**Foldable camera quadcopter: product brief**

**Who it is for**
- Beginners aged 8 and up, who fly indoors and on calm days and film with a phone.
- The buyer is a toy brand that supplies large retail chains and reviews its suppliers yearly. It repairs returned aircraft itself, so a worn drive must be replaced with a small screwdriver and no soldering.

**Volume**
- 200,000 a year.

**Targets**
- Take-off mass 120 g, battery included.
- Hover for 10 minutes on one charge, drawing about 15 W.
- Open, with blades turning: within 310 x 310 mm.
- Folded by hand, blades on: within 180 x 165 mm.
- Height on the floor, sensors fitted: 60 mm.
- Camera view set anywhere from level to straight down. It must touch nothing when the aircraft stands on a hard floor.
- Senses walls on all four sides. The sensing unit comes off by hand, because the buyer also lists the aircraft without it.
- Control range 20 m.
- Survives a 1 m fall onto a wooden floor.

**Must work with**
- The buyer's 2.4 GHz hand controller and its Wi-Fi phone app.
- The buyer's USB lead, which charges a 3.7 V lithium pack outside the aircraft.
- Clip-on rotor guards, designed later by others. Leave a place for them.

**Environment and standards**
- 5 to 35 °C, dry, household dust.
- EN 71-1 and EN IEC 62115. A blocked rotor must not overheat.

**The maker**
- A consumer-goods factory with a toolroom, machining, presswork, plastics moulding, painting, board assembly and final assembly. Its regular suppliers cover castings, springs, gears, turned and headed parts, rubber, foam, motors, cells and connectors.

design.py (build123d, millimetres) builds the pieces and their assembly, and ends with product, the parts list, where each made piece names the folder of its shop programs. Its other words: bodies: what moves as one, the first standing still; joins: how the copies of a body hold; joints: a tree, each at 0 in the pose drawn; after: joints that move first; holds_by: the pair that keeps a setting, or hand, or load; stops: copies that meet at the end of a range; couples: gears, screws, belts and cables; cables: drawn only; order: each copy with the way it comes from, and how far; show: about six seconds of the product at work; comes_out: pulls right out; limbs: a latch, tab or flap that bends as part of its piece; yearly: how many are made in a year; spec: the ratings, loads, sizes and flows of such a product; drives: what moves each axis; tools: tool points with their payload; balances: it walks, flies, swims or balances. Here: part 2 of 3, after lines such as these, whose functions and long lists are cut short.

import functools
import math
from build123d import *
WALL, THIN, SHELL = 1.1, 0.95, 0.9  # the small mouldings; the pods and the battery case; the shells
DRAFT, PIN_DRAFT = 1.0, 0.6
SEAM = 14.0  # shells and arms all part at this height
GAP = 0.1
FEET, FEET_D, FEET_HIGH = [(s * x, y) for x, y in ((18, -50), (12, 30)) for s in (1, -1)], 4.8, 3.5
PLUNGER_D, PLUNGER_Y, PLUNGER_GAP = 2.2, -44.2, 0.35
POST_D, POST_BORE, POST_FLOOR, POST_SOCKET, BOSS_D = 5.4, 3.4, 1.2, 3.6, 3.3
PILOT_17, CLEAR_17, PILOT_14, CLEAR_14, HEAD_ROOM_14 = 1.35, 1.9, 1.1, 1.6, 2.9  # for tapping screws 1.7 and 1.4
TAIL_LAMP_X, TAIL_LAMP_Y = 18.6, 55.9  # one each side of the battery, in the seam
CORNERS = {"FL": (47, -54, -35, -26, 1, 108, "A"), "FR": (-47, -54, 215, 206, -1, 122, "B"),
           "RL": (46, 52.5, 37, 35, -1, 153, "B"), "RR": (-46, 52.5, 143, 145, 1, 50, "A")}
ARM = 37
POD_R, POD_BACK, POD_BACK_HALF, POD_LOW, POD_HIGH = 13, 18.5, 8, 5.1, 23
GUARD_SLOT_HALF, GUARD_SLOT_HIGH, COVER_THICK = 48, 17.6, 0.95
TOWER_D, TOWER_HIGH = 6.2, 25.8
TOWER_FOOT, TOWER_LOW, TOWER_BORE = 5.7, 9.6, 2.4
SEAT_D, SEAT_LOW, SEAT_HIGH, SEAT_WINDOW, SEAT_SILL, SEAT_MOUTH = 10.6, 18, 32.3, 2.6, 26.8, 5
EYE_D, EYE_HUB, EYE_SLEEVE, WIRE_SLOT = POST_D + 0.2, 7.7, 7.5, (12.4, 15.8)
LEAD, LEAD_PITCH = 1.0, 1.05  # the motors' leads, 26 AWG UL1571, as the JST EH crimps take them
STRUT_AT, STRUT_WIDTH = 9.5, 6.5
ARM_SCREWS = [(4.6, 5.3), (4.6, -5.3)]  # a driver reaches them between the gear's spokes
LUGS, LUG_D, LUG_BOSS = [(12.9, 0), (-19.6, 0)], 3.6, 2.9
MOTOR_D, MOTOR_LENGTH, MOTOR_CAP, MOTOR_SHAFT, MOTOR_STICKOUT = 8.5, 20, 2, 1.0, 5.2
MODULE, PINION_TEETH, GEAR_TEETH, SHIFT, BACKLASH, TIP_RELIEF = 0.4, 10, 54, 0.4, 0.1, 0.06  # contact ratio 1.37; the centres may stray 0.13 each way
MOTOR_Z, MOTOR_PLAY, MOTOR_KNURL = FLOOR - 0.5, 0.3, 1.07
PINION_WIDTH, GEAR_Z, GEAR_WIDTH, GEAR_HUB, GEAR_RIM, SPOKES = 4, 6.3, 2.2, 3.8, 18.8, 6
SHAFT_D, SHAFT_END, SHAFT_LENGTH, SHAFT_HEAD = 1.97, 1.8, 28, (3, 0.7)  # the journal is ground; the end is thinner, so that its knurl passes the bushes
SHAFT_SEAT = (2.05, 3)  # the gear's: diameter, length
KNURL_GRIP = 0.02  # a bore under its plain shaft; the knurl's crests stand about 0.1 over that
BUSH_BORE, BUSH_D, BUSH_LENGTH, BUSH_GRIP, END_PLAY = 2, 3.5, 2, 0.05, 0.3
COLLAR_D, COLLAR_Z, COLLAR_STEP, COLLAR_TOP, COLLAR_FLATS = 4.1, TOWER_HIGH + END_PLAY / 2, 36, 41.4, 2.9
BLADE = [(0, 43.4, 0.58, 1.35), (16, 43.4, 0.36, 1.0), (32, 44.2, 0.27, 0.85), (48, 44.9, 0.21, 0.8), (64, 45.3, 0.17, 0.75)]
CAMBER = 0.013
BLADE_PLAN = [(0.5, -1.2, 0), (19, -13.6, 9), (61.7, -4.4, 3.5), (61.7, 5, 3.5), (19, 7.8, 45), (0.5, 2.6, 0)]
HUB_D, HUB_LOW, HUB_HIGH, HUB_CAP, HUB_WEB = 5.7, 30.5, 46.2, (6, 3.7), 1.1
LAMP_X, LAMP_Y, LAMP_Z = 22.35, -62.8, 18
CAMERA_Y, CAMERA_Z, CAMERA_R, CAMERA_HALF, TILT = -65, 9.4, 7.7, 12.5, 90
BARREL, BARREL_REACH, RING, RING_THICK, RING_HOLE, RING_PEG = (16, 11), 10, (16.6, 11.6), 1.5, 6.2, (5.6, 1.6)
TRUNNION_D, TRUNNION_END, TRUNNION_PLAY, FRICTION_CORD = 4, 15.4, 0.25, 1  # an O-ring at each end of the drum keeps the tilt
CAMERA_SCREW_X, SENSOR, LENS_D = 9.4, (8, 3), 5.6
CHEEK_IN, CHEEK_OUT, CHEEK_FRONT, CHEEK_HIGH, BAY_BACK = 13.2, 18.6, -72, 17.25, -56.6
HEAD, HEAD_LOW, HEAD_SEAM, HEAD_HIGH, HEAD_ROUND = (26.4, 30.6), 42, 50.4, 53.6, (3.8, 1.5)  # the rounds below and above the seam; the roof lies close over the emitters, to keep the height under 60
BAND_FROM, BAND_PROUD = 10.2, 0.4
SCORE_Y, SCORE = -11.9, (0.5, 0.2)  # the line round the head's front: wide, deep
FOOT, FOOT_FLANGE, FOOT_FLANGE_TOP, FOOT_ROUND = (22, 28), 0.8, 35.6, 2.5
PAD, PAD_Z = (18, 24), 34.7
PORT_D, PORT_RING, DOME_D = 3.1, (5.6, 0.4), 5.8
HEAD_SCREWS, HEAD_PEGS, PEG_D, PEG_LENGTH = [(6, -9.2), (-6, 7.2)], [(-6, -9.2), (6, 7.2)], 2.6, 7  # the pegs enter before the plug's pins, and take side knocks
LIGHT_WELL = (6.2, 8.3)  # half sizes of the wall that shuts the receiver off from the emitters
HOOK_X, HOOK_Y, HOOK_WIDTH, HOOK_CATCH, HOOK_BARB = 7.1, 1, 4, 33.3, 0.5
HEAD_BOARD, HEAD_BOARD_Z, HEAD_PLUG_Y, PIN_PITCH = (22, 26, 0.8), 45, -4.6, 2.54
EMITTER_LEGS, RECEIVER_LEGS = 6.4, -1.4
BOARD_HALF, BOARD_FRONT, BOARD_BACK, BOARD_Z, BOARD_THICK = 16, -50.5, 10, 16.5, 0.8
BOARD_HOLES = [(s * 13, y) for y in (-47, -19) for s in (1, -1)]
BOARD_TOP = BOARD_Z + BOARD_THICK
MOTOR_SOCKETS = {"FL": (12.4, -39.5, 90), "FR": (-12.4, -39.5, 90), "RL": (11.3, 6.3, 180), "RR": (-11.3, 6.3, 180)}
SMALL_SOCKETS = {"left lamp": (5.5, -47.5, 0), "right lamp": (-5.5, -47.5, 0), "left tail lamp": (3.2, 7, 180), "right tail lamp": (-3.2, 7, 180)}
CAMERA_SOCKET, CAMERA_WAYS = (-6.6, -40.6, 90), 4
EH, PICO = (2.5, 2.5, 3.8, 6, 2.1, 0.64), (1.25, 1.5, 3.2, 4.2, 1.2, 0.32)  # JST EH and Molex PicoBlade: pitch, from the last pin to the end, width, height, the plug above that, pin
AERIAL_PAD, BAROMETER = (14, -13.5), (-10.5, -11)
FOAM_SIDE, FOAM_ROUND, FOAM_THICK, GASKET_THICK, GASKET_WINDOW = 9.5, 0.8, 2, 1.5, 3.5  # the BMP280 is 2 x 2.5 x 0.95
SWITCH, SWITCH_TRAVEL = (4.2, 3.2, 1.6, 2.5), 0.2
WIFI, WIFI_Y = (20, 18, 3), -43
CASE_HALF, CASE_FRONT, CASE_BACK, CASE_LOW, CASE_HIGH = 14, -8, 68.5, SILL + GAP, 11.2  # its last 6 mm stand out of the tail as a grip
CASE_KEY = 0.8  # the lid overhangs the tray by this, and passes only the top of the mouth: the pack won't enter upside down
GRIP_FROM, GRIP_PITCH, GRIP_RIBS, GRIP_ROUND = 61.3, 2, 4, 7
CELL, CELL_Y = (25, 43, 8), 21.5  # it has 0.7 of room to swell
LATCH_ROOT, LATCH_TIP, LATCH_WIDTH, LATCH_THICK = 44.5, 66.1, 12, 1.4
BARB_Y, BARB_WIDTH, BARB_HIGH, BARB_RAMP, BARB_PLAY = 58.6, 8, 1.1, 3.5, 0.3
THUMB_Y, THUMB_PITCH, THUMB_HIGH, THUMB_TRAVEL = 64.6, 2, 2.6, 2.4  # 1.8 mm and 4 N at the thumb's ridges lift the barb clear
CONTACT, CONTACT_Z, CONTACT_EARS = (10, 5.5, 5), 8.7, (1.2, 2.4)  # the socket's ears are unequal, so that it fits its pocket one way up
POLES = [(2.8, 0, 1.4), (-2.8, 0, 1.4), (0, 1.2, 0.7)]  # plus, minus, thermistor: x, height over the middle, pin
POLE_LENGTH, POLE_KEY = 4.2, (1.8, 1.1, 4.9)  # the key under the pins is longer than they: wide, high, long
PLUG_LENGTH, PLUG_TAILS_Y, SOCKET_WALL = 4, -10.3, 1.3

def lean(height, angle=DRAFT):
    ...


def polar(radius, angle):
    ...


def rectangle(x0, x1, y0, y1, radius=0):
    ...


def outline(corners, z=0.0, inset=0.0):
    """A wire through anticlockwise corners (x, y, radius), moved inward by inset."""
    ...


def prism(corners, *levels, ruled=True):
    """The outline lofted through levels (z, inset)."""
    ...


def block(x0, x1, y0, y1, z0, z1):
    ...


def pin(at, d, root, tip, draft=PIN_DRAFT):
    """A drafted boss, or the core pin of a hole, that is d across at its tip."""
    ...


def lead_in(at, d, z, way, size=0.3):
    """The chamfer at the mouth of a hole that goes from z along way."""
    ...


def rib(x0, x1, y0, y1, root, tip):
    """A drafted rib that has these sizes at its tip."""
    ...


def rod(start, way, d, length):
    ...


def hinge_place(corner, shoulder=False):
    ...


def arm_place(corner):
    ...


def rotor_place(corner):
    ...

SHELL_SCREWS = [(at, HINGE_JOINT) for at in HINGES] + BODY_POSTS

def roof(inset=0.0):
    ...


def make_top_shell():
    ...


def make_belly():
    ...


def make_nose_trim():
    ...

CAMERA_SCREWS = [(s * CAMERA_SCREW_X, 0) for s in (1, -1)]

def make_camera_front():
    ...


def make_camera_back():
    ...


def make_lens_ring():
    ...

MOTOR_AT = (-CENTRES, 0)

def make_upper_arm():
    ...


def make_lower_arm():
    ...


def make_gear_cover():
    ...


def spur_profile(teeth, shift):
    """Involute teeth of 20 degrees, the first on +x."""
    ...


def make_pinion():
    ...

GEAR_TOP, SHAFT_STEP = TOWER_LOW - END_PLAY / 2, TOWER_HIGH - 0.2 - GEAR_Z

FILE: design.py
@functools.cache
def make_main_gear():
    with BuildPart() as gear:
        extrude(spur_profile(GEAR_TEETH, -SHIFT), GEAR_WIDTH)
        add(pin((0, 0), GEAR_RIM, -1, GEAR_WIDTH + 1, 0), mode=Mode.SUBTRACT)
        with PolarLocations(GEAR_RIM / 4 + 0.3, SPOKES):
            Box(GEAR_RIM / 2, 1.4, 1.3, align=(Align.CENTER, Align.CENTER, Align.MIN))
        add(pin((0, 0), GEAR_HUB, 0, GEAR_TOP - GEAR_Z))
        add([pin((0, 0), SHAFT_SEAT[0] - KNURL_GRIP, -1, 5, 0), lead_in((0, 0), SHAFT_SEAT[0] - KNURL_GRIP, 0, 1, 0.25)], mode=Mode.SUBTRACT)
    return gear.part


@functools.cache
def make_rotor_shaft():
    with BuildPart() as shaft:
        Cylinder(SHAFT_SEAT[0] / 2, SHAFT_SEAT[1], align=(Align.CENTER, Align.CENTER, Align.MIN))
        Cylinder(SHAFT_D / 2, SHAFT_STEP, align=(Align.CENTER, Align.CENTER, Align.MIN))
        Cylinder(SHAFT_END / 2, SHAFT_LENGTH, align=(Align.CENTER, Align.CENTER, Align.MIN))
        chamfer(shaft.edges().sort_by(Axis.Z)[-1], 0.3)
        Cylinder(SHAFT_HEAD[0] / 2, SHAFT_HEAD[1], align=(Align.CENTER, Align.CENTER, Align.MAX))
        fillet(shaft.edges().sort_by(Axis.Z)[0], 0.25)
    return shaft.part


@functools.cache
def make_bush():
    with BuildPart() as bush:
        Cylinder(BUSH_D / 2, BUSH_LENGTH, align=(Align.CENTER, Align.CENTER, Align.MIN))
        chamfer(bush.edges().filter_by(GeomType.CIRCLE), 0.2)
        Hole(BUSH_BORE / 2)
    return bush.part


def flatted(d, flats, z0, z1):
    """A round with two flats, which drives the propeller."""
    return pin((0, 0), d, z0, z1) & rib(-4, 4, -flats / 2, flats / 2, z0, z1)


@functools.cache
def make_collar():
    with BuildPart() as collar:
        add(pin((0, 0), COLLAR_D - 0.2, COLLAR_Z, COLLAR_STEP))
        add(flatted(COLLAR_D - 0.5, COLLAR_FLATS, COLLAR_STEP, COLLAR_TOP))
        chamfer(collar.edges().group_by(Axis.Z)[-1], 0.25)
        bore = SHAFT_END - KNURL_GRIP  # pressed home, its floor meets the shaft's ground end, which leaves the end play
        add([pin((0, 0), bore, COLLAR_Z - 1, GEAR_Z + SHAFT_LENGTH, 0), lead_in((0, 0), bore, COLLAR_Z, 1, 0.2)], mode=Mode.SUBTRACT)
        add(pin((0, 0), PILOT_14, COLLAR_TOP + 1, COLLAR_TOP - 5.5, 0), mode=Mode.SUBTRACT)
    return collar.part


def blade_sheet(under=False):
    """The cambered, twisted sheet from which a blade is cut; under: all that lies below its middle."""
    sections = []
    for r, z, slope, thick in BLADE:
        line = lambda lift: [Vector(r, y, z + slope * y + CAMBER * bow + lift) for y, bow in ((-18, -324), (0, 324), (18, -324))]
        top = line(0 if under else thick / 2)
        low = [Vector(r, p.Y, 15) for p in top] if under else line(-thick / 2)
        sections.append(Wire([Edge.make_bezier(*top), Edge.make_line(top[2], low[2]), Edge.make_bezier(*low[::-1]), Edge.make_line(low[0], top[0])]))
    return Solid.make_loft(sections)


def hub_well():
    return pin((0, 0), HEAD_ROOM_14 + 0.3, HUB_HIGH + 4, COLLAR_TOP + HUB_WEB)


@functools.cache
def make_propeller_b():
    """It turns anticlockwise, seen from above."""
    with BuildPart() as cap:
        with BuildSketch(Plane.XY.offset(HUB_HIGH - 6)):
            Ellipse(HUB_CAP[0] + 0.3, HUB_CAP[1] + 0.3)
        with BuildSketch(Plane.XY.offset(HUB_HIGH)):
            Ellipse(*HUB_CAP)
        loft()
        with PolarLocations(0, 2):
            add(blade_sheet(True), mode=Mode.SUBTRACT)
    with BuildPart() as propeller:
        add(pin((0, 0), HUB_D, HUB_HIGH - 0.3, HUB_LOW))
        add(cap.part)
        with PolarLocations(0, 2):
            add(blade_sheet() & prism(BLADE_PLAN, (25, 0), (55, 0)))
        add([pin((0, 0), COLLAR_D - 0.1, HUB_LOW - 1, COLLAR_STEP + 0.3), flatted(COLLAR_D - 0.4, COLLAR_FLATS + 0.08, COLLAR_STEP, COLLAR_TOP)], mode=Mode.SUBTRACT)
        add([hub_well(), pin((0, 0), CLEAR_14, COLLAR_TOP - 1, HUB_HIGH, 0)], mode=Mode.SUBTRACT)
    return propeller.part


@functools.cache
def make_propeller_a():
    """It turns clockwise."""
    with BuildPart() as propeller:
        add(make_propeller_b())
        mirror(about=Plane.XZ, mode=Mode.REPLACE)
    return propeller.part


# ---------------------------------------------------------------- sensor head

PORTS = [(0, -1, HEAD[1] / 2), (1, 0, HEAD[0] / 2), (0, 1, HEAD[1] / 2), (-1, 0, HEAD[0] / 2)]


def head_box(z, inset=0.0, front=-HEAD[1] / 2, proud=0.0):
    """The head from its seam to z, with rounded long edges."""
    way, half = math.copysign(1, z - HEAD_SEAM), HEAD[0] / 2 + proud
    with BuildPart() as box:
        add(prism(rectangle(-half, half, front, HEAD[1] / 2 + proud), (HEAD_SEAM, inset), (z + way * (proud - inset), inset + lean(z - HEAD_SEAM))))
        fillet(box.edges().group_by(Axis.Z)[-1 if way > 0 else 0].filter_by(Axis.Y), HEAD_ROUND[way > 0] + proud - inset)
        if not inset:
            ends = box.faces().sort_by(Axis.Y)
            fillet([e for f in (ends[0], ends[-1]) for e in f.edges() if abs(e.center().Z - HEAD_SEAM) > 0.1], 0.9)
    return box.part


def port_holes():
    return [rod((x * (reach - 2), y * (reach - 2), HEAD_SEAM), (x, y, 0), PORT_D, 4) for x, y, reach in PORTS]


def head_half(z):
    with BuildPart() as half:
        add([head_box(z), head_box(z, 0, BAND_FROM, BAND_PROUD)])
        rings = [rod((x * (reach - 0.6), y * (reach - 0.6), HEAD_SEAM), (x, y, 0), PORT_RING[0], 0.6 + PORT_RING[1] + BAND_PROUD * (y > 0)) for x, y, reach in PORTS]
        add([ring & block(-20, 20, -20, 20, HEAD_SEAM, z) for ring in rings])
        score = block(-20, 20, SCORE_Y - SCORE[0] / 2, SCORE_Y + SCORE[0] / 2, HEAD_SEAM, 2 * z - HEAD_SEAM) - head_box(z, SCORE[1])
        add([head_box(z, WALL), *port_holes(), score], mode=Mode.SUBTRACT)
    return half.part


HEAD_BOARD_TOP = HEAD_BOARD_Z + HEAD_BOARD[2]


@functools.cache
def make_head_top():
    with BuildPart() as top:
        add(head_half(HEAD_HIGH))
        well, roof_z = rectangle(-LIGHT_WELL[0], LIGHT_WELL[0], -LIGHT_WELL[1], LIGHT_WELL[1], 1.4), HEAD_HIGH - 0.5
        slope = lean(roof_z - HEAD_BOARD_TOP, PIN_DRAFT)
        add(prism(well, (HEAD_BOARD_TOP, 0), (roof_z, -slope)) - prism(well, (HEAD_BOARD_TOP, WALL), (roof_z, WALL + slope)))  # the screws draw the board against its rim
        add([pin(at, BOSS_D, roof_z, HEAD_BOARD_TOP) for at in HEAD_SCREWS])
        add([pin(at, PILOT_17 - 0.15, HEAD_BOARD_TOP - 1, HEAD_BOARD_TOP + 6) for at in HEAD_SCREWS], mode=Mode.SUBTRACT)
        with Locations((0, 0, HEAD_HIGH)):
            Hole(DOME_D / 2 + 0.1, 2)
    return top.part


@functools.cache
def make_head_bottom():
    with BuildPart() as bottom:
        add(head_half(HEAD_LOW))
        add([pin(at, CLEAR_17 + 2 * WALL, HEAD_LOW + 0.5, HEAD_BOARD_Z) for at in HEAD_SCREWS + HEAD_PEGS])
        add([pin(at, CLEAR_17, HEAD_LOW - 1, HEAD_BOARD_Z + 1, 0) for at in HEAD_SCREWS + HEAD_PEGS], mode=Mode.SUBTRACT)
        with Locations((0, HEAD_PLUG_Y, HEAD_LOW)):
            Box(4 * PIN_PITCH + 0.6, PIN_PITCH + 0.6, 2 * WALL + 0.2, mode=Mode.SUBTRACT)
    return bottom.part


FOOT_PLAN = rectangle(-FOOT[0] / 2, FOOT[0] / 2, -FOOT[1] / 2, FOOT[1] / 2, FOOT_ROUND)


def foot_wells():
    return [pin(at, POST_BORE, PAD_Z - 1, HEAD_LOW - WALL) for at in HEAD_SCREWS]


def hook_rooms():
    """The room behind each hook, into which it springs"""
    return [rib(s * (HOOK_X + WALL + 0.1), s * (FOOT[0] / 2 - WALL - 0.3), HOOK_Y - HOOK_WIDTH / 2, HOOK_Y + HOOK_WIDTH / 2, HOOK_CATCH - 3, HEAD_LOW - WALL) for s in (1, -1)]


def hook():
    """It hangs from the foot's rim and clicks under the top shell; its 45 degree back lets go at a firm pull"""
    tip, wall = HOOK_X - HOOK_BARB, FOOT[0] / 2 - WALL
    profile = [(HOOK_X + 0.4, HOOK_CATCH - 2.2), (HOOK_X + 1.5, HOOK_CATCH - 2.2), (wall, HEAD_LOW - WALL), (wall, HEAD_LOW), (HOOK_X + 0.1, HEAD_LOW), (HOOK_X, HOOK_CATCH),
               (tip, HOOK_CATCH - HOOK_BARB), (tip, HOOK_CATCH - HOOK_BARB - 0.3)]
    sides = prism(rectangle(0, FOOT[0], HOOK_Y - HOOK_WIDTH / 2, HOOK_Y + HOOK_WIDTH / 2), (HOOK_CATCH - 3, 0.08), (PAD_Z + 0.4, 0.02), (HEAD_LOW + 1, 0.11))
    return Plane.XZ * prism([(x, z, 0) for x, z in profile], (-9, 0), (9, 0)) & sides


@functools.cache
def make_head_foot():
    with BuildPart() as foot:
        add(prism(FOOT_PLAN, (FOOT_FLANGE_TOP - 0.5, 0), (HEAD_LOW, 0.3)))
        add(prism(FOOT_PLAN, (32, -FOOT_FLANGE), (FOOT_FLANGE_TOP - 0.4, -FOOT_FLANGE), (FOOT_FLANGE_TOP, 0.4 - FOOT_FLANGE)))
        add([roof(-GAP), prism(FOOT_PLAN, (31, 0.3), (PAD_Z, 0.5)), prism(FOOT_PLAN, (PAD_Z + WALL, WALL + 0.45), (HEAD_LOW + 1, WALL + 0.3))], mode=Mode.SUBTRACT)
        add(block(-FOOT[0], FOOT[0], BAND_FROM - GAP, FOOT[1], HEAD_LOW - BAND_PROUD - 0.05, HEAD_SEAM), mode=Mode.SUBTRACT)
        add([pin(at, POST_D, PAD_Z + 0.5, HEAD_LOW) for at in HEAD_SCREWS])
        add(rib(HEAD_SCREWS[0][0] - 2, HEAD_SCREWS[0][0] + 2, 1 - FOOT[1] / 2, HEAD_SCREWS[0][1], PAD_Z + 0.5, HEAD_LOW))
        add([pin(at, PEG_D, PAD_Z + 0.5, PAD_Z - PEG_LENGTH) for at in HEAD_PEGS])
        chamfer(foot.edges().group_by(Axis.Z)[0], 0.3)
        add([block(s * (HOOK_X - 1.1), s * (FOOT[0] / 2 - 1.7), HOOK_Y - HOOK_WIDTH / 2 - 1, HOOK_Y + HOOK_WIDTH / 2 + 1, PAD_Z - 1, PAD_Z + 2) for s in (1, -1)], mode=Mode.SUBTRACT)
        add([hook(), hook().mirror(Plane.YZ)])
        add(hook_rooms(), mode=Mode.SUBTRACT)
        add(foot_wells() + [pin(at, CLEAR_17, PAD_Z, HEAD_LOW + 1, 0) for at in HEAD_SCREWS], mode=Mode.SUBTRACT)
        with Locations((0, HEAD_PLUG_Y, PAD_Z)):
            Box(4 * PIN_PITCH + 0.2, PIN_PITCH + 0.2, 2 * WALL + 0.2, mode=Mode.SUBTRACT)
    return foot.part


# ---------------------------------------------------------------- battery

def case_plan(half):
    return [(-half, CASE_FRONT, 1.5), (half, CASE_FRONT, 1.5), (half, CASE_BACK, GRIP_ROUND), (-half, CASE_BACK, GRIP_ROUND)]


CASE_PLAN = case_plan(CASE_HALF)


def contact_notch():
    return rib(-CONTACT[0] / 2 - 0.05, CONTACT[0] / 2 + 0.05, CASE_FRONT - 1, CASE_FRONT + 2, CASE_HIGH + 1, CONTACT_Z - CONTACT[2] / 2)


def latch_slit():
    with BuildPart() as slit:
        with BuildSketch():
            with Locations((0, LATCH_ROOT)):
                Rectangle(LATCH_WIDTH + 2, LATCH_TIP - LATCH_ROOT + 1, align=(Align.CENTER, Align.MIN))
                Rectangle(LATCH_WIDTH, LATCH_TIP - LATCH_ROOT, align=(Align.CENTER, Align.MIN), mode=Mode.SUBTRACT)
        extrude(amount=CASE_LOW + LATCH_THICK + 1)
    return slit.part


@functools.cache
def make_battery_tray():
    """Finger and thumb pinch its end: the thumb lifts the latch's tongue, and both draw the pack out."""
    slope, floor, top = lean(CASE_HIGH - CASE_LOW, PIN_DRAFT), CASE_LOW + 0.5, CASE_HIGH - GAP
    back, cell_front, cell_back = CASE_FRONT + CONTACT[1] + GAP, CELL_Y - CELL[1] / 2 - 0.3, CELL_Y + CELL[1] / 2 + 0.3
    left, right = (s * (CONTACT[0] / 2 + ear + 0.2) for s, ear in zip((-1, 1), CONTACT_EARS))
    with BuildPart() as box:  # round the socket: its back wall takes the plug's push, and three ribs tie that to the front wall and the floor
        add(rib(left - 0.5, right + 0.5, back, back + SOCKET_WALL, floor, top))
        add(rib(-CONTACT[0] / 2 + 1.1, CONTACT[0] / 2 - 1.1, back - 1, cell_front, CASE_HIGH, CONTACT_Z - 1), mode=Mode.SUBTRACT)  # the leads' way
        add([rib(x, x + math.copysign(SHELL, x), CASE_FRONT + 0.5, cell_front, floor, top) for x in (left, right)])
        add(rib(-SHELL / 2, SHELL / 2, CASE_FRONT + 0.5, back + 0.5, floor, CONTACT_Z - CONTACT[2] / 2))
    with BuildPart() as tray:
        add(prism(CASE_PLAN, (CASE_LOW, slope), (CASE_HIGH, 0)))
        add([prism(CASE_PLAN, (CASE_LOW + SHELL, THIN + slope), (CASE_HIGH, THIN)), contact_notch()], mode=Mode.SUBTRACT)
        add(box.part)
        add(rib(0.5 - CASE_HALF, CASE_HALF - 0.5, cell_back, LATCH_ROOT - GAP, floor, 5))  # it stops the cell, and stiffens the tongue's root
        add(block(-LATCH_WIDTH / 2, LATCH_WIDTH / 2, cell_back + 0.5, LATCH_TIP, CASE_LOW, CASE_LOW + LATCH_THICK))
        add(latch_slit(), mode=Mode.SUBTRACT)
        with BuildSketch(Plane.YZ):
            Polygon((BARB_Y - BARB_RAMP, CASE_LOW), (BARB_Y - 1, CASE_LOW - BARB_HIGH), (BARB_Y, CASE_LOW - BARB_HIGH), (BARB_Y, CASE_LOW), align=None)
        extrude(amount=BARB_WIDTH / 2, both=True)
        add([rib(0.5 - LATCH_WIDTH / 2, LATCH_WIDTH / 2 - 0.5, THUMB_Y + y - SHELL / 2, THUMB_Y + y + SHELL / 2, CASE_LOW, CASE_LOW - THUMB_HIGH) for y in row(2, THUMB_PITCH)])
    return tray.part


@functools.cache
def make_battery_lid():
    half, top = CASE_HALF + CASE_KEY, CASE_HIGH + SHELL
    with BuildPart() as lid:
        add(prism(case_plan(half), (CASE_HIGH, 0), (top - 0.3, 0), (top, 0.3)))
        lip = prism(CASE_PLAN, (CASE_HIGH - 0.7, THIN + 0.2), (CASE_HIGH, THIN + GAP)) - prism(CASE_PLAN, (CASE_HIGH - 1, 2 * THIN + GAP), (CASE_HIGH, 2 * THIN + GAP))
        add(lip - block(-9, 9, CASE_FRONT, 0, 0, SEAM))
        for k in range(GRIP_RIBS):  # the first shuts the mouth
            y = GRIP_FROM + k * GRIP_PITCH
            add(rib(-half, half, y - SHELL / 2, y + SHELL / 2, top, SEAM - 0.2 if k == 0 else top + 0.8) & prism(CASE_PLAN, (top, 0.4), (SEAM, 0.5)))
        add(rib(-2, 2, THUMB_Y - SHELL / 2, THUMB_Y + SHELL / 2, CASE_HIGH, CASE_LOW + LATCH_THICK + THUMB_TRAVEL))  # the tongue's stop
    return lid.part


# ---------------------------------------------------------------- boards

def row(count, pitch):
    return [(k - (count - 1) / 2) * pitch for k in range(count)]


def socket_pins(place, pitch, ways=2):
    x, y, turn = place
    return [(x + polar(u, turn)[0], y + polar(u, turn)[1]) for u in row(ways, pitch)]


def emitter_legs(port):
    x, y, reach = port
    along = reach - EMITTER_LEGS
    return [(x * along - y * v, y * along + x * v) for v in row(2, PIN_PITCH)]


HEAD_PINS = [(x, HEAD_PLUG_Y) for x in row(4, PIN_PITCH)]
RECEIVER_PINS = [(x, RECEIVER_LEGS) for x in row(3, PIN_PITCH)]
SUPPLY_PADS, SUPPLY_DRILLS = [(x, PLUG_TAILS_Y) for x, _, _ in POLES], [d + 0.2 for _, _, d in POLES]
BOARD_DRILLS = [(at, d) for places, d in ((BOARD_HOLES, CLEAR_17), (HEAD_PINS, 1.0), ([AERIAL_PAD], 0.8), (socket_pins(CAMERA_SOCKET, PICO[0], CAMERA_WAYS), 0.5),
                                          ([p for s in MOTOR_SOCKETS.values() for p in socket_pins(s, EH[0])], 1.0),
                                          ([p for s in SMALL_SOCKETS.values() for p in socket_pins(s, PICO[0])], 0.5)) for at in places] + list(zip(SUPPLY_PADS, SUPPLY_DRILLS))
HEAD_DRILLS = [(at, d) for places, d in ((HEAD_SCREWS, CLEAR_17), (HEAD_PINS, 1.0), (RECEIVER_PINS + [p for port in PORTS for p in emitter_legs(port)], 0.8)) for at in places]
BOARD_PLAN = rectangle(-BOARD_HALF, BOARD_HALF, BOARD_FRONT, BOARD_BACK, 2)
HEAD_BOARD_PLAN = rectangle(-HEAD_BOARD[0] / 2, HEAD_BOARD[0] / 2, -HEAD_BOARD[1] / 2, HEAD_BOARD[1] / 2, 2)


def bare_board(plan, thick, drills):
    with BuildPart() as board:
        with BuildSketch():
            add(Face(outline(plan)))
            for at, d in drills:
                with Locations(at):
                    Circle(d / 2, mode=Mode.SUBTRACT)
        extrude(amount=thick)
    return board.part


def make_flight_board():
    return bare_board(BOARD_PLAN, BOARD_THICK, BOARD_DRILLS)


def make_head_board():
    return bare_board(HEAD_BOARD_PLAN, HEAD_BOARD[2], HEAD_DRILLS)


def make_barometer_gasket():
    """Foam tape, sticky on both faces; the sensor stands free in its window."""
    with BuildPart() as gasket:
        with BuildSketch():
            RectangleRounded(FOAM_SIDE, FOAM_SIDE, FOAM_ROUND)
            RectangleRounded(GASKET_WINDOW, GASKET_WINDOW, FOAM_ROUND, mode=Mode.SUBTRACT)
        extrude(amount=GASKET_THICK)
    return gasket.part


def make_barometer_foam():
    """Dry open-cell foam on the gasket: the sensor breathes through it, out of draught and light."""
    with BuildPart() as foam:
        with BuildSketch():
            RectangleRounded(FOAM_SIDE, FOAM_SIDE, FOAM_ROUND)
        extrude(amount=FOAM_THICK)
    return foam.part


# ---------------------------------------------------------------- bought parts

UP = (Align.CENTER, Align.CENTER, Align.MIN)
SCREW_HEADS = {1.4: (2.7, 1.16), 1.7: (3.2, 1.41)}


def make_screw(d, length):
    """A pan-head tapping screw with a cross recess."""
    across, high = SCREW_HEADS[d]
    with BuildPart() as screw:
        with BuildSketch(Plane.XZ) as half:
            Polygon((0, -length), (0.15, -length), (d / 2, 0.8 * d - length), (d / 2, 0), (across / 2, 0), (across / 2, high), (0, high), align=None)
            fillet(half.vertices().group_by(Axis.X)[-1].sort_by(Axis.Y)[-1], high / 2)
        revolve()
        with Locations((0, 0, high)), PolarLocations(0, 2, angular_range=180):
            Box(across * 0.55, 0.35, high, mode=Mode.SUBTRACT)
    return screw.part


def make_motor():
    with BuildPart() as can:
        Cylinder(MOTOR_D / 2, MOTOR_LENGTH - MOTOR_CAP, align=UP)
        chamfer(can.edges().sort_by(Axis.Z)[0], 0.3)
        Cylinder(MOTOR_SHAFT / 2 + 0.02, MOTOR_LENGTH - 3, align=UP, mode=Mode.SUBTRACT)
    return can.part


def make_motor_cap():
    with BuildPart() as cap:
        Cylinder(MOTOR_D / 2 - 0.1, MOTOR_CAP, align=UP)
        chamfer(cap.edges().sort_by(Axis.Z)[-1], 0.3)
    return cap.part


def make_motor_rotor():
    with BuildPart() as rotor:
        with Locations((0, 0, -MOTOR_STICKOUT)):
            Cylinder(MOTOR_SHAFT / 2, MOTOR_STICKOUT + MOTOR_LENGTH - 3.05, align=UP)
        chamfer(rotor.edges().sort_by(Axis.Z)[0], 0.15)
        with BuildSketch(Plane.XY.offset(0.5 - MOTOR_STICKOUT)):  # the straight knurl that bites into the pinion
            with PolarLocations(MOTOR_KNURL / 2 - 0.15, 8):
                RegularPolygon(0.15, 4)
        extrude(amount=PINION_WIDTH - 1)
    return rotor.part


def bulb(d, flange, length):
    """A lamp's body on z = 0."""
    with BuildPart() as body:
        Cylinder(d / 2, length, align=UP)
        fillet(body.edges().sort_by(Axis.Z)[-1], d / 2 - 0.05)
        Cylinder(flange / 2, 1, align=UP)
    return body.part


def make_lamp(d, flange, length):
    """T-1 3/4 or T-1."""
    with BuildPart() as lamp:
        add(bulb(d, flange, length))
        add([block(x - 0.25, x + 0.25, -0.25, 0.25, -4, 0) for x in row(2, PIN_PITCH)])
    return lamp.part


def make_emitter():
    """A T-1 infrared diode that looks along +x; its legs are formed down to the board, whose top is z = 0."""
    high = HEAD_SEAM - HEAD_BOARD_TOP
    with BuildPart() as emitter:
        add(Plane((1.1, 0, high), z_dir=(1, 0, 0)) * bulb(3, 3.8, 5.2))
        for y in row(2, PIN_PITCH):
            add([block(-0.25, 1.2, y - 0.25, y + 0.25, high - 0.25, high + 0.25), block(-0.25, 0.25, y - 0.25, y + 0.25, -1.8, high)])
    return emitter.part


def make_receiver():
    base = HEAD_HIGH - WALL - GAP - 1
    with BuildPart() as receiver:
        add(Location((0, 0, base)) * bulb(DOME_D, DOME_D + 1, 5))
        add([block(x - 0.25, x + 0.25, y - 0.25, y + 0.25, HEAD_BOARD_Z - 1, base) for x, y in RECEIVER_PINS])
    return receiver.part


def make_head_plug():
    """A board stacker, 1 x 4 at 2.54."""
    with BuildPart() as plug:
        with Locations((0, 0, PAD_Z + GAP), (0, 0, HEAD_BOARD_Z - 2.5)):
            Box(4 * PIN_PITCH, PIN_PITCH, 2.5, align=UP)
        add([block(x - 0.32, x + 0.32, -0.32, 0.32, PAD_Z - 5.5, HEAD_BOARD_TOP + 1) for x in row(4, PIN_PITCH)])
    return plug.part


def make_head_socket():
    """An elevated socket, 1 x 4 at 2.54, on z = 0."""
    high = 16.1
    with BuildPart() as socket:
        Box(4 * PIN_PITCH, PIN_PITCH, high, align=UP)
        add([block(x - 0.32, x + 0.32, -0.32, 0.32, -2.5, 0) for x in row(4, PIN_PITCH)])
        add([block(x - 0.3, x + 0.3, -0.33, 0.33, high - 6, high) for x in row(4, PIN_PITCH)], mode=Mode.SUBTRACT)
    return socket.part


def make_socket(ways, pitch, end, width, high, cap, wire):
    length = (ways - 1) * pitch + 2 * end
    with BuildPart() as socket:
        Box(length, width, high, align=UP)
        with Locations((0, 0, 1.2)):
            Box(length - 1, width - 1, high, align=UP, mode=Mode.SUBTRACT)
        with Locations((0, -width / 2, 2)):
            Box(1.1, 1.2, high, align=UP, mode=Mode.SUBTRACT)  # keyway
        add([block(x - wire / 2, x + wire / 2, -wire / 2, wire / 2, -2.2, 0) for x in row(ways, pitch)])
    return socket.part


def make_plug(ways, pitch, end, width, high, cap, wire):
    length = (ways - 1) * pitch + 2 * end
    with BuildPart() as plug:
        add([block(0.52 - length / 2, length / 2 - 0.52, 0.48 - width / 2, width / 2 - 0.48, 1.2, high), block(-0.5, 0.5, -width / 2, 0, 2.2, high)])
        with Locations((0, 0, high)):
            Box(length - 0.2, width, cap, align=UP)
    return plug.part


def make_switch():
    with BuildPart() as switch:
        Box(*SWITCH[:3], align=UP)
        with Locations((0, 0, 0.6)):
            Cylinder(1.02, 2, align=UP, mode=Mode.SUBTRACT)
    return switch.part


def make_switch_key():
    with BuildPart() as key:
        with Locations((0, 0, 0.6 + SWITCH_TRAVEL)):
            Cylinder(1, SWITCH[3] - 0.6 - SWITCH_TRAVEL, align=UP)
    return key.part


def make_camera_module():
    back = BARREL_REACH - WALL - SENSOR[1]
    with BuildPart() as module:
        with BuildSketch(Plane.XY.offset(back)):
            RectangleRounded(SENSOR[0], SENSOR[0], 1.5)
        extrude(amount=SENSOR[1])
        add(pin((0, 0), LENS_D, back + 1, BARREL_REACH + 0.7, 0))
        with Locations((0, 0, BARREL_REACH + 0.7)):
            CounterSinkHole(0.9, 1.8, 0.8, 130)
    return module.part


def make_friction_ring():
    with BuildPart() as ring:
        Torus((TRUNNION_D + FRICTION_CORD) / 2, FRICTION_CORD / 2)
    return ring.part


def make_wifi_board():
    with BuildPart() as board:
        Box(*WIFI[:2], 0.8, align=UP)
        with Locations((0, 1.5, 0)):
            Box(14, 11, WIFI[2], align=UP)  # shield can
        with Locations((0, 1.5 - WIFI[1] / 2, 0)):
            Box(9, 3, 2, align=UP)  # ribbon socket
    return board.part


def make_cell():
    with BuildPart() as cell:
        Box(*CELL, align=UP)
        fillet(cell.edges().filter_by(Axis.Y), 1.5)
    return cell.part


def pole_key(grow=0.0):
    wide, high, long = POLE_KEY
    low = 0.6 - CONTACT[2] / 2
    return block(-wide / 2 - grow, wide / 2 + grow, -1, long + grow, low - grow, low + high + grow)


def make_battery_socket():
    """Its mouth is y = 0; the ears sit behind the case's wall."""
    with BuildPart() as socket:
        Box(*CONTACT, align=(Align.CENTER, Align.MIN, Align.CENTER))
        add(block(-CONTACT[0] / 2 - CONTACT_EARS[0], CONTACT[0] / 2 + CONTACT_EARS[1], SHELL + 0.15, SHELL + 1.15, -CONTACT[2] / 2, CONTACT[2] / 2))
        for x, z, d in POLES:
            add([rod((x, 0, z), (0, 1, 0), d + 0.04, POLE_LENGTH + 0.4), Plane.XZ * lead_in((x, z), d, 0, -1, 0.4)], mode=Mode.SUBTRACT)
        add(pole_key(0.2), mode=Mode.SUBTRACT)
    return socket.part


def make_battery_plug():
    """A right-angle header under the flight board; its face is y = 0. It sinks into the belly's pocket, which takes the pack's push and pull."""
    low, high, half = -CONTACT[2] / 2, BOARD_Z - CONTACT_Z, CONTACT[0] / 2
    with BuildPart() as plug:
        add([block(-half, half, -PLUG_LENGTH, 0, low, high), block(-half - CONTACT_EARS[0], half + CONTACT_EARS[0], -SHELL - 1.85, -SHELL - 0.25, low, -low)])
        chamfer(plug.faces().sort_by(Axis.Z)[0].edges(), 0.35)
        add(pole_key())
        for x, z, d in POLES:
            point = Plane.XZ * pin((x, z), d / 2, 0.5 - POLE_LENGTH, -POLE_LENGTH, math.degrees(math.atan(d / 2)))
            add([rod((x, -1, z), (0, 1, 0), d, POLE_LENGTH + 0.5), point, pin((x, PLUG_TAILS_Y - CASE_FRONT + GAP), d, high - 1, high + BOARD_THICK + 1, 0)])
    return plug.part


def at_height(z, at=(0, 0), turn=0):
    return Location((*at, z), turn)


def from_below(z, at):
    return Location((*at, z), (180, 0, 0))


STANDING = Location((0, 0, FEET_HIGH))
CAMERA_PLACE = Location((0, CAMERA_Y, CAMERA_Z), (90, 0, 0))
ARM_PLACES = [arm_place(c) for c in CORNERS]
HAND = {hand: [c for c in CORNERS if CORNERS[c][6] == hand] for hand in "AB"}

if __name__ == "__main__":
    here = STANDING

    screw_14x5, screw_17x6, screw_17x10 = make_screw(1.4, 5), make_screw(1.7, 6), make_screw(1.7, 10)
    motor, motor_cap, motor_rotor, emitter, headlight = make_motor(), make_motor_cap(), make_motor_rotor(), make_emitter(), make_lamp(5, 5.8, 8.6)
    motor_socket, motor_plug, small_socket, small_plug, tail_lamp = make_socket(2, *EH), make_plug(2, *EH), make_socket(2, *PICO), make_plug(2, *PICO), make_lamp(3, 3.8, 5.2)
    assembly = Compound(children=[
        here * make_belly(),  # Belly-1
        here * make_top_shell(),  # Top shell-1
        here * make_nose_trim(),  # Nose trim-1
        *[here * Location((s * LAMP_X, LAMP_Y + 1, LAMP_Z), (90, 0, 0)) * headlight for s in (1, -1)],  # Headlight
        *[here * Location((s * TAIL_LAMP_X, TAIL_LAMP_Y, SEAM), (-90, 0, 0)) * tail_lamp for s in (1, -1)],  # Tail lamp
        *[here * from_below(z - POST_FLOOR, at) * screw_17x6 for at, z in SHELL_SCREWS],  # Shell screw
        here * CAMERA_PLACE * make_camera_front(),  # Camera front-1
        here * CAMERA_PLACE * make_camera_back(),  # Camera back-1
        here * CAMERA_PLACE * at_height(BARREL_REACH) * make_lens_ring(),  # Lens ring-1
        here * CAMERA_PLACE * make_camera_module(),  # Camera module-1
        *[here * CAMERA_PLACE * from_below(-POST_FLOOR, at) * screw_14x5 for at in CAMERA_SCREWS],  # Camera screw
        *[here * Location((s * (CAMERA_HALF + CHEEK_IN + GAP) / 2, CAMERA_Y, CAMERA_Z), (0, 90, 0)) * make_friction_ring() for s in (1, -1)],  # Friction ring
        *[here * place * make_upper_arm() for place in ARM_PLACES],  # Upper arm
        *[here * place * make_lower_arm() for place in ARM_PLACES],  # Lower arm
        *[here * place * make_gear_cover() for place in ARM_PLACES],  # Gear cover
        *[here * place * from_below(SEAM - WALL, at) * screw_14x5 for place in ARM_PLACES for at in ARM_SCREWS],  # Arm screw
        *[here * place * from_below(POD_LOW - COVER_THICK, at) * screw_14x5 for place in ARM_PLACES for at in LUGS],  # Cover screw
        *[here * place * at_height(z) * make_bush() for place in ARM_PLACES for z in (TOWER_LOW, TOWER_HIGH - BUSH_LENGTH)],  # Bush
        *[here * arm_place(c) * at_height(MOTOR_Z, MOTOR_AT) * motor for c in HAND["A"]],  # Motor
        *[here * arm_place(c) * at_height(MOTOR_Z, MOTOR_AT) * motor_rotor for c in HAND["A"]],  # Motor rotor
        *[here * arm_place(c) * at_height(MOTOR_Z + MOTOR_LENGTH - MOTOR_CAP, MOTOR_AT) * motor_cap for c in HAND["A"]],  # Motor cap
        *[here * arm_place(c) * at_height(MOTOR_Z, MOTOR_AT) * motor for c in HAND["B"]],  # Anticlockwise motor
        *[here * arm_place(c) * at_height(MOTOR_Z, MOTOR_AT) * motor_rotor for c in HAND["B"]],  # Anticlockwise motor rotor
        *[here * arm_place(c) * at_height(MOTOR_Z + MOTOR_LENGTH - MOTOR_CAP, MOTOR_AT) * motor_cap for c in HAND["B"]],  # Anticlockwise motor cap
        *[here * place * at_height(MOTOR_Z - MOTOR_STICKOUT, MOTOR_AT, 180 / PINION_TEETH) * make_pinion() for place in ARM_PLACES],  # Pinion
        *[here * place * at_height(GEAR_Z) * make_main_gear() for place in ARM_PLACES],  # Main gear
        *[here * place * at_height(GEAR_Z) * make_rotor_shaft() for place in ARM_PLACES],  # Rotor shaft
        *[here * rotor_place(c) * make_collar() for c in CORNERS],  # Collar
        *[here * rotor_place(c) * make_propeller_a() for c in HAND["A"]],  # Propeller A
        *[here * rotor_place(c) * make_propeller_b() for c in HAND["B"]],  # Propeller B
        *[here * rotor_place(c) * at_height(COLLAR_TOP + HUB_WEB) * screw_14x5 for c in CORNERS],  # Propeller screw
        here * make_head_foot(),  # Head foot-1
        here * make_head_bottom(),  # Head bottom-1
        here * make_head_top(),  # Head top-1
        here * at_height(HEAD_BOARD_Z) * make_head_board(),  # Head board-1
        *[here * at_height(HEAD_BOARD_TOP, (x * (reach - EMITTER_LEGS), y * (reach - EMITTER_LEGS)), math.degrees(math.atan2(y, x))) * emitter for x, y, reach in PORTS],  # Infrared emitter
        here * make_receiver(),  # Infrared receiver-1
        here * at_height(0, (0, HEAD_PLUG_Y)) * make_head_plug(),  # Head plug-1
        *[here * from_below(HEAD_LOW - WALL, at) * screw_17x10 for at in HEAD_SCREWS],  # Head screw
        here * at_height(BOARD_Z) * make_flight_board(),  # Flight board-1
        *[here * at_height(BOARD_TOP, at) * screw_17x6 for at in BOARD_HOLES],  # Board screw
        here * at_height(BOARD_TOP, BAROMETER) * make_barometer_gasket(),  # Barometer gasket-1
        here * at_height(BOARD_TOP + GASKET_THICK, BAROMETER) * make_barometer_foam(),  # Barometer foam-1
        here * at_height(BOARD_TOP, (0, HEAD_PLUG_Y)) * make_head_socket(),  # Head socket-1
        here * at_height(BOARD_TOP, (0, PLUNGER_Y), 90) * make_switch(),  # Power switch-1
        here * at_height(BOARD_TOP, (0, PLUNGER_Y)) * make_switch_key(),  # Switch key-1
        *[here * at_height(BOARD_TOP, (x, y), turn) * motor_socket for x, y, turn in MOTOR_SOCKETS.values()],  # Motor socket
        *[here * at_height(BOARD_TOP, (x, y), turn) * motor_plug for x, y, turn in MOTOR_SOCKETS.values()],  # Motor plug
        *[here * at_height(BOARD_TOP, (x, y), turn) * small_socket for x, y, turn in SMALL_SOCKETS.values()],  # Small socket
        *[here * at_height(BOARD_TOP, (x, y), turn) * small_plug for x, y, turn in SMALL_SOCKETS.values()],  # Small plug
        here * at_height(BOARD_TOP, CAMERA_SOCKET[:2], CAMERA_SOCKET[2]) * make_socket(CAMERA_WAYS, *PICO),  # Camera socket-1
        here * at_height(BOARD_TOP, CAMERA_SOCKET[:2], CAMERA_SOCKET[2]) * make_plug(CAMERA_WAYS, *PICO),  # Camera plug-1
        here * at_height(SHELL, (0, WIFI_Y)) * make_wifi_board(),  # Wi-Fi board-1
        here * at_height(CONTACT_Z, (0, CASE_FRONT - GAP)) * make_battery_plug(),  # Battery plug-1
        here * make_battery_tray(),  # Battery tray-1
        here * make_battery_lid(),  # Battery lid-1
        here * at_height(CASE_LOW + SHELL, (0, CELL_Y)) * make_cell(),  # Cell-1
        here * at_height(CONTACT_Z, (0, CASE_FRONT)) * make_battery_socket(),  # Battery socket-1
    ])


# ---------------------------------------------------------------- how it works and goes together

X, Y, Z, DOWN = [1, 0, 0], [0, 1, 0], [0, 0, 1], [0, 0, -1]
NUMBER = {corner: k + 1 for k, corner in enumerate(CORNERS)}
PROPELLER = {corner: f"Propeller {hand}-{k + 1}" for hand in HAND for k, corner in enumerate(HAND[hand])}
MOTORS = {"A": ("Motor", "clockwise", ("red", "blue")), "B": ("Anticlockwise motor", "anticlockwise", ("white", "black"))}  # piece, hand, plus and minus lead
MOTOR_PARTS = {"": ("nickel", "steel", 4.55), " cap": ("black plastic", "PA6", 0.2), " rotor": ("steel", "steel", 0.14)}
RATIO = GEAR_TEETH / PINION_TEETH
SIDE_MATE = {"FL": "RL", "RL": "FL", "FR": "RR", "RR": "FR"}
# A hand turns the blades past each other as it folds the arms: their angles to the front and rear arms when open, nearly shut, and stowed.
START, PASSING, STOWED, ASIDE, NEARLY = {"F": -56, "R": -222}, {"F": -36, "R": -42}, {"F": -38, "R": -27}, {"F": 60, "R": -30}, 120
DETENT_LIFT, LATCH_LIFT = 5, 5.5
LAMP_LEAD, SUPPLY_LEAD = 0.6, 1.8
BODY = Location()

# The motors: 15,000 rpm a volt, 0.5 ohm, 0.2 A idle; rated at 1.8 A, and held to 3 A by the flight board. The spur stage passes on nine tenths.
MOTOR_KV, IDLE_AMPS, RATED_AMPS, PEAK_AMPS, EFFICIENCY, ROTOR_RPM = 15000, 0.2, 1.8, 3, 0.9, 7000


def rotor_torque(amps):
    return round((amps - IDLE_AMPS) * 60 / (2 * math.pi * MOTOR_KV) * RATIO * EFFICIENCY, 5)


def point(place, *xyz):
    return [round(v, 2) for v in (STANDING * place * Location(xyz)).position]


def toward(place, *xyz):
    return [round(v, 3) for v in (place * Location(xyz)).position - place.position]


def copy_of(piece, corner):
    return f"{piece}-{NUMBER[corner]}"


def motor_of(corner, part=""):
    """Each hand of propeller has its hand of motor, as seen from the shaft's end."""
    hand = CORNERS[corner][6]
    return f"{MOTORS[hand][0]}{part}-{HAND[hand].index(corner) + 1}"


def pair_of(piece, corner):
    return [f"{piece}-{2 * NUMBER[corner] - k}" for k in (1, 0)]


def copies(piece, count):
    return [f"{piece}-{k + 1}" for k in range(count)]


def blades_at(corner, turn):
    """The rotor's angle at which its blades stand at turn to the arm; the right side mirrors the left."""
    _, _, arm, _, _, heading, _ = CORNERS[corner]
    side = 1 if corner[1] == "L" else -1
    return (arm + side * START[corner[0]] - heading + 90) % 180 - 90 + side * (turn - START[corner[0]])


def made(folder, material="ABS", finish="#1c1c1e plastic"):
    return {"folder": folder, "material": material, "finish": finish}


def bought(name, finish, material, grams):
    return {"bought": name, "finish": finish, "material": material, "grams": grams}


def screw(size):
    return {"bought": f"TAPPING {size}", "finish": "blackened steel"}


def put(names, way=None, travel=30):
    return {"put": [names] if isinstance(names, str) else names, **({"from": way, "travel": travel} if way else {})}


def arm_steps(c):
    motor = [put([motor_of(c, part) for part in MOTOR_PARTS]), put(copy_of("Pinion", c), DOWN, 10)]
    gear = [put(copy_of("Rotor shaft", c)), put(copy_of("Main gear", c), Z, 35)]
    return [put(copy_of("Upper arm", c)), put(pair_of("Bush", c)[0], DOWN, 10), put(pair_of("Bush", c)[1], Z, 15),
            {"group": f"motor {c}", "steps": motor}, put(f"@motor {c}", DOWN), put(copy_of("Lower arm", c), DOWN, 20), put(pair_of("Arm screw", c), DOWN, 20),
            {"group": f"gear {c}", "steps": gear}, put(f"@gear {c}", DOWN, 35), put(copy_of("Collar", c), Z, 15),
            put(copy_of("Gear cover", c), DOWN, 10), put(pair_of("Cover screw", c), DOWN, 10)]


def in_body(*steps):
    """Points of a cable in the body, each with its heading."""
    return [["frame", point(BODY, *at), way] for at, way in steps]


def motor_lead(c, k):
    """From the end cap down the seat's slit, along the beam, round the eye's sleeve, through the shoulder, and with a loop of slack for the fold to the plug."""
    arm, stub, body, (x, y, turn) = arm_place(c), hinge_place(c, True), f"arm {c}", MOTOR_SOCKETS[c]
    slit, side, out, low, z = arm * Location(MOTOR_AT), -CORNERS[c][4], math.copysign(1, x), SEAM - 1.1 + LEAD_PITCH * k, SEAM + 0.15 + LEAD_PITCH * k
    across, apart, cap, top, (px, py) = side * LEAD_PITCH * (k - 0.5), (LEAD + 2 * GAP) * k, MOTOR_Z + MOTOR_LENGTH, BOARD_TOP + EH[3] + EH[4], socket_pins(MOTOR_SOCKETS[c], EH[0])[k]
    step = lambda on, place, at, way: [on, point(place, *at), toward(place, *way)]
    way = [step(body, slit, (-0.7, across, cap), (0.45, 0, 0.9)), step(body, slit, (2, across, cap + 1.7), X), step(body, slit, (5, across, cap - 1.3), DOWN), step(body, slit, (5, across, SEAT_LOW), DOWN),
           step(body, arm, (-9.3, side * (3.8 + 0.4 * k), low), (-0.6, side, -0.15)), step(body, arm, (-13.5, side * 5.6, low), (-1, 0, 0)), step(body, arm, (-19.5, side * 2.4, low + 0.6), (-1, -side * 0.4, 0.15)),
           step(body, arm, (STRUT_AT - ARM, side * 0.3, z), (-1, 0, 0)),
           *[step(body, hinge_place(c), (*polar((EYE_SLEEVE + LEAD) / 2 + GAP, side * a), z), (*polar(1, side * (a + 90)), 0)) for a in (45, 90, 135)],
           step("frame", stub, (-7, side * 1.2, z), (-1, 0, 0)), step("frame", stub, (-13, side * 4, z), (-1, side * 0.2, 0)), step("frame", stub, (-19, side * 4.5, low + 1), (-1, 0, -0.1))]
    if c[0] == "F":
        way += in_body(((out * 24.6, -48.6 + apart, 10.5), DOWN), ((out * 21.5, -48 + apart, 7.4), [-out, 0.2, 0]), ((out * 18.4, -47 + apart, 10.5), Z),
                       ((out * 18.2, -46 + apart, 21), Z), ((px + out * 1.8, py - 2.4, top + 3 * LEAD), [-out * 0.6, 0.8, 0]))
    else:
        way += in_body(((out * (14 - apart), 38 + apart, 22 + apart), [-out * 0.3, -0.2, 1]), ((out * (12.5 - apart), 32, 28.5), [0, -1, 0]), ((out * (13 - apart), 20, 16), [0, -1, 0]), ((px, y + 3 * LEAD, top + 3 * LEAD), [0, -1, 0]))
    return {"d": LEAD, "finish": MOTORS[CORNERS[c][6]][2][k] + " plastic", "through": way + in_body(((px, py, top), DOWN))}


def small_lead(place, ways, k, *steps):
    x, y = socket_pins(place, PICO[0], ways)[k]
    return {"d": LAMP_LEAD, "finish": ("red", "black", "yellow", "green")[k] + " plastic", "through": in_body(*steps, ((x, y, BOARD_TOP + PICO[3] + PICO[4]), DOWN))}


LEGS = row(2, PIN_PITCH)
LOOP_Z = BOARD_TOP + PICO[3] + 3.4

# Supply rails
#   VBAT 3.7 V, 4.3 A in hover, 7.5 A at full throttle, 12.4 A at most: cell (20 A) with protection circuit -> 20 AWG silicone pair -> battery socket -> battery plug J1 (15 A), soldered under the flight board.
#     The connector is keyed. Its third pole brings the cell's thermistor to U1, and to the charger in the USB lead, on which the pack is charged outside the aircraft.
#   +3V0, 60 mA: regulator U5, which the power switch turns on and the controller U1 then holds on. It feeds U1, radio, gyro, barometer and, by J10, the head.
# Motors FL, RR (clockwise) and FR, RL (anticlockwise): 1.8 A each; low-side MOSFETs Q1 to Q4 (22 A) with flyback diodes; 26 AWG pairs to the JST EH sockets J2 to J5 (3 A).
#   U1 reads each motor's current across its own shunt, R18 to R21, and holds it to 3 A; if one stays for 0.3 s over 2.5 A, or over half of what it would draw if blocked at that throttle, a rotor is blocked, and it stops all four.
# Headlights and tail lamps: 10 mA each, through resistors and Q5; pairs to J6 to J9.
# Camera: ribbon to the Wi-Fi board, 0.25 A through the high-side switch Q6; supply, ground and a serial pair to J12, for the phone's commands and the controller's shutter keys.
# Head: four emitters and the receiver on the head board's controller; +3V0, ground and a serial pair through the head plug.
# Stop: on the hand controller's stop U1 shuts Q1 to Q4; on the power switch, which carries only a signal, it also lets +3V0 drop. Pulling the battery breaks VBAT.
CABLES = [
    *[motor_lead(c, k) for c in CORNERS for k in (0, 1)],
    *[small_lead(SMALL_SOCKETS[name], 2, k, ((s * LAMP_X + LEGS[k], LAMP_Y + 5, LAMP_Z), Y), ((s * 13, -53.5 + k, 22.5), [-s, 0.3, 0.4]), ((s * 7.5 + LEGS[k] / 2, -49.6, LOOP_Z + 0.6), [-s * 0.7, 0.7, 0]))
      for name, s in (("left lamp", 1), ("right lamp", -1)) for k in (0, 1)],
    *[small_lead(SMALL_SOCKETS[name], 2, k, ((s * TAIL_LAMP_X - LEGS[k], TAIL_LAMP_Y - 4, SEAM), [0, -1, 0]), ((s * TAIL_LAMP_X - LEGS[k] - s * 0.6, TAIL_LAMP_Y - 5.9, SEAM + 2.2), [-s * 0.5, 0, 1]),
                 ((s * 12, 50 + 0.4 * k, 20 + 0.8 * k), [-s, -0.3, 0.2]), ((s * 5 - LEGS[k] / 2, 38, 23), [0, -1, 0]), ((s * 3.2 - LEGS[k] / 2, 9.5, LOOP_Z), [0, -1, 0]))
      for name, s in (("left tail lamp", 1), ("right tail lamp", -1)) for k in (0, 1)],
    *[small_lead(CAMERA_SOCKET, CAMERA_WAYS, k, ((x, WIFI_Y - 7, SHELL + 0.8), Z), ((x, BOARD_FRONT - 2, 12), Z), ((x, BOARD_FRONT - 2, 20), Z), ((x, -46, LOOP_Z + 0.6 * k), [0.3, 1, 0.1]))
      for k, x in enumerate((-7.4, -8.1, -8.8, -9.5))],
    {"d": 0.3, "finish": "#b8741a plastic", "through": [["camera", point(CAMERA_PLACE, 0, 0, BARREL_REACH - WALL - SENSOR[1]), Y], ["camera", point(CAMERA_PLACE, 0, 0, -CAMERA_R + 0.5), Y],
                                                         *in_body(((0, BAY_BACK + 2, 12), Z), ((0, -51, 15), Y), ((0, -46, 10.5), DOWN),  # slack for the tilt
                                                                  ((0, WIFI_Y - WIFI[1] / 2 + 1.5, SHELL + 2), DOWN))]},
    *[{"d": d, "finish": f"{colour} silicone", "through": [["battery", point(BODY, x, y, CONTACT_Z + z), [0, -1, 0]] for y in (CELL_Y - CELL[1] / 2, CASE_FRONT + CONTACT[1])]}
      for (x, z, _), colour, d in zip(POLES, ("red", "black", "white"), (SUPPLY_LEAD, SUPPLY_LEAD, LAMP_LEAD))],
    {"d": 0.6, "finish": "white plastic", "through": in_body(((*AERIAL_PAD, BOARD_TOP), Z), ((AERIAL_PAD[0] + 3, AERIAL_PAD[1] + 6, 23), Y), ((AERIAL_PAD[0] + 3, AERIAL_PAD[1] + 26, 23), Y))},  # aerial, a quarter wave
]

TACT = "tactile switch 4.2 x 3.2 x 2.5 12 V 50 mA"
SOCKETS = copies("Motor socket", 4) + copies("Small socket", 4) + ["Camera socket-1"]
PLUGS = copies("Motor plug", 4) + copies("Small plug", 4) + ["Camera plug-1"]
HEAD_PARTS = copies("Infrared emitter", 4) + ["Infrared receiver-1"]

product = {
    "name": "Folding camera quadcopter",
    "yearly": 200000,
    "pieces": {
        "Belly": made("belly"), "Top shell": made("top_shell", finish="#ff6f1a plastic"), "Nose trim": made("nose_trim", finish="#d4d5dc paint"),
        "Camera front": made("camera_front"), "Camera back": made("camera_back"), "Lens ring": made("lens_ring", finish="#d4d5dc paint"),
        "Upper arm": made("upper_arm"), "Lower arm": made("lower_arm"), "Gear cover": made("gear_cover"),
        "Pinion": made("pinion", "PA6", "white plastic"), "Main gear": made("main_gear", "acetal (POM)", "white plastic"), "Collar": made("collar", "acetal (POM)", "white plastic"),
        "Rotor shaft": made("rotor_shaft", "stainless steel 304", "stainless steel"), "Bush": bought(f"oil-filled sintered bronze bush {BUSH_BORE} x {BUSH_D} x {BUSH_LENGTH}", "bronze", "sintered bronze", 0.085),
        "Propeller A": made("propeller_a", "PP"), "Propeller B": made("propeller_b", "PP"),
        "Head foot": made("head_foot"), "Head bottom": made("head_bottom"), "Head top": made("head_top"),
        "Battery tray": made("battery_tray"), "Battery lid": made("battery_lid"),
        "Flight board": made("flight_board", "FR4", "green plastic"), "Head board": made("head_board", "FR4", "black plastic"),
        "Barometer gasket": made("barometer_gasket", "foam", "black foam"), "Barometer foam": made("barometer_foam", "foam", "black foam"),
        **{name + part: bought(f"8520 coreless DC motor 3.7 V {RATED_AMPS} A, {MOTOR_KV} rpm/V, {hand}, knurled shaft", *looks) for name, hand, _ in MOTORS.values() for part, looks in MOTOR_PARTS.items()},
        "Cell": bought("lithium polymer cell 802540 3.7 V 800 mAh 25C with protection circuit and thermistor", "aluminium", "aluminium", 17),
        "Battery socket": bought("battery socket, keyed, 2 + 1 pole 15 A", "black plastic", "PA6", 0.5), "Battery plug": bought("battery plug, keyed, right-angle header 2 + 1 pole 15 A", "black plastic", "PA6", 0.8),
        "Camera module": bought("camera module 720p fixed focus 2.8 V", "#101018 plastic", "PC", 0.4), "Wi-Fi board": bought("Wi-Fi video module 3.7 V 0.9 W", "blue plastic", "FR4", 1.8),
        "Friction ring": {"bought": f"ORING {TRUNNION_D}x{FRICTION_CORD}", "finish": "black rubber"}, "Headlight": {"bought": "LED 5", "finish": "clear"}, "Tail lamp": {"bought": "LED 3", "finish": "red plastic"},
        "Infrared emitter": bought("infrared LED 3 mm 940 nm 1.3 V 0.026 W, legs formed", "#14141c plastic", "PC", 0.1), "Infrared receiver": bought("infrared dome receiver 38 kHz 3 V", "#08080c plastic", "PC", 0.3),
        "Head plug": bought("board stacker header 1 x 4 2.54 mm 3 A", "black plastic", "PA6", 0.4), "Head socket": bought("elevated socket header 1 x 4 2.54 mm 3 A", "black plastic", "PA6", 0.6),
        "Power switch": bought(TACT, "steel", "PA6", 0.05), "Switch key": bought(TACT, "black plastic", "PA6", 0.01),
        "Motor socket": bought("JST EH socket B2B-EH-A 3 A", "white plastic", "PA6", 0.16), "Motor plug": bought("JST EH plug EHR-2 3 A", "white plastic", "PA6", 0.14),
        "Camera socket": bought("Molex PicoBlade socket 53047-0410 1 A", "#e8e0c8 plastic", "PA6", 0.09), "Camera plug": bought("Molex PicoBlade plug 51021-0400 1 A", "#e8e0c8 plastic", "PA6", 0.07),
        "Small socket": bought("Molex PicoBlade socket 53047-0210 1 A", "#e8e0c8 plastic", "PA6", 0.05), "Small plug": bought("Molex PicoBlade plug 51021-0200 1 A", "#e8e0c8 plastic", "PA6", 0.04),
        "Shell screw": screw("1.7x6"), "Board screw": screw("1.7x6"), "Head screw": screw("1.7x10"),
        "Camera screw": screw("1.4x5"), "Arm screw": screw("1.4x5"), "Cover screw": screw("1.4x5"), "Propeller screw": screw("1.4x5"),
    },
    "bodies": {
        "frame": ["Belly-1"],
        **{f"arm {c}": [copy_of(p, c) for p in ("Upper arm", "Lower arm", "Gear cover")] + [motor_of(c), motor_of(c, " cap")] + [n for p in ("Arm screw", "Cover screw", "Bush") for n in pair_of(p, c)] for c in CORNERS},
        **{f"rotor {c}": [copy_of(p, c) for p in ("Rotor shaft", "Main gear", "Collar", "Propeller screw")] + [PROPELLER[c]] for c in CORNERS},
        **{f"armature {c}": [motor_of(c, " rotor"), copy_of("Pinion", c)] for c in CORNERS},
        "camera": ["Camera front-1", "Camera back-1", "Lens ring-1", "Camera module-1", *copies("Camera screw", 2), *copies("Friction ring", 2)],
        "battery": ["Battery tray-1", "Battery lid-1", "Cell-1", "Battery socket-1"],
        "key": ["Switch key-1"],
    },
    "joins": [
        *[[motor_of(c, part), copy_of(piece, c), "press"] for c in CORNERS for part, piece in (("", "Upper arm"), (" rotor", "Pinion"))],
        *[[copy_of(piece, c), copy_of("Rotor shaft", c), "press"] for c in CORNERS for piece in ("Main gear", "Collar")],
        *[[bush, copy_of("Upper arm", c), "press"] for c in CORNERS for bush in pair_of("Bush", c)],
        *[[lamp, "Nose trim-1", "glue"] for lamp in copies("Headlight", 2)], *[[lamp, "Belly-1", "glue"] for lamp in copies("Tail lamp", 2)],
        ["Lens ring-1", "Camera front-1", "glue"], ["Camera module-1", "Camera front-1", "glue"], ["Wi-Fi board-1", "Belly-1", "glue"],
        ["Head foot-1", "Top shell-1", "snap"], ["Head plug-1", "Head socket-1", "press"], *[[part, "Head board-1", "solder"] for part in HEAD_PARTS + ["Head plug-1"]],
        *[[part, "Flight board-1", "solder"] for part in SOCKETS + ["Head socket-1", "Power switch-1", "Battery plug-1"]], *[[plug, socket, "press"] for plug, socket in zip(PLUGS, SOCKETS)],
        ["Barometer gasket-1", "Flight board-1", "glue"], ["Barometer foam-1", "Barometer gasket-1", "glue"], ["Cell-1", "Battery tray-1", "glue"], ["Battery lid-1", "Battery tray-1", "weld"],  # ultrasonic
    ],
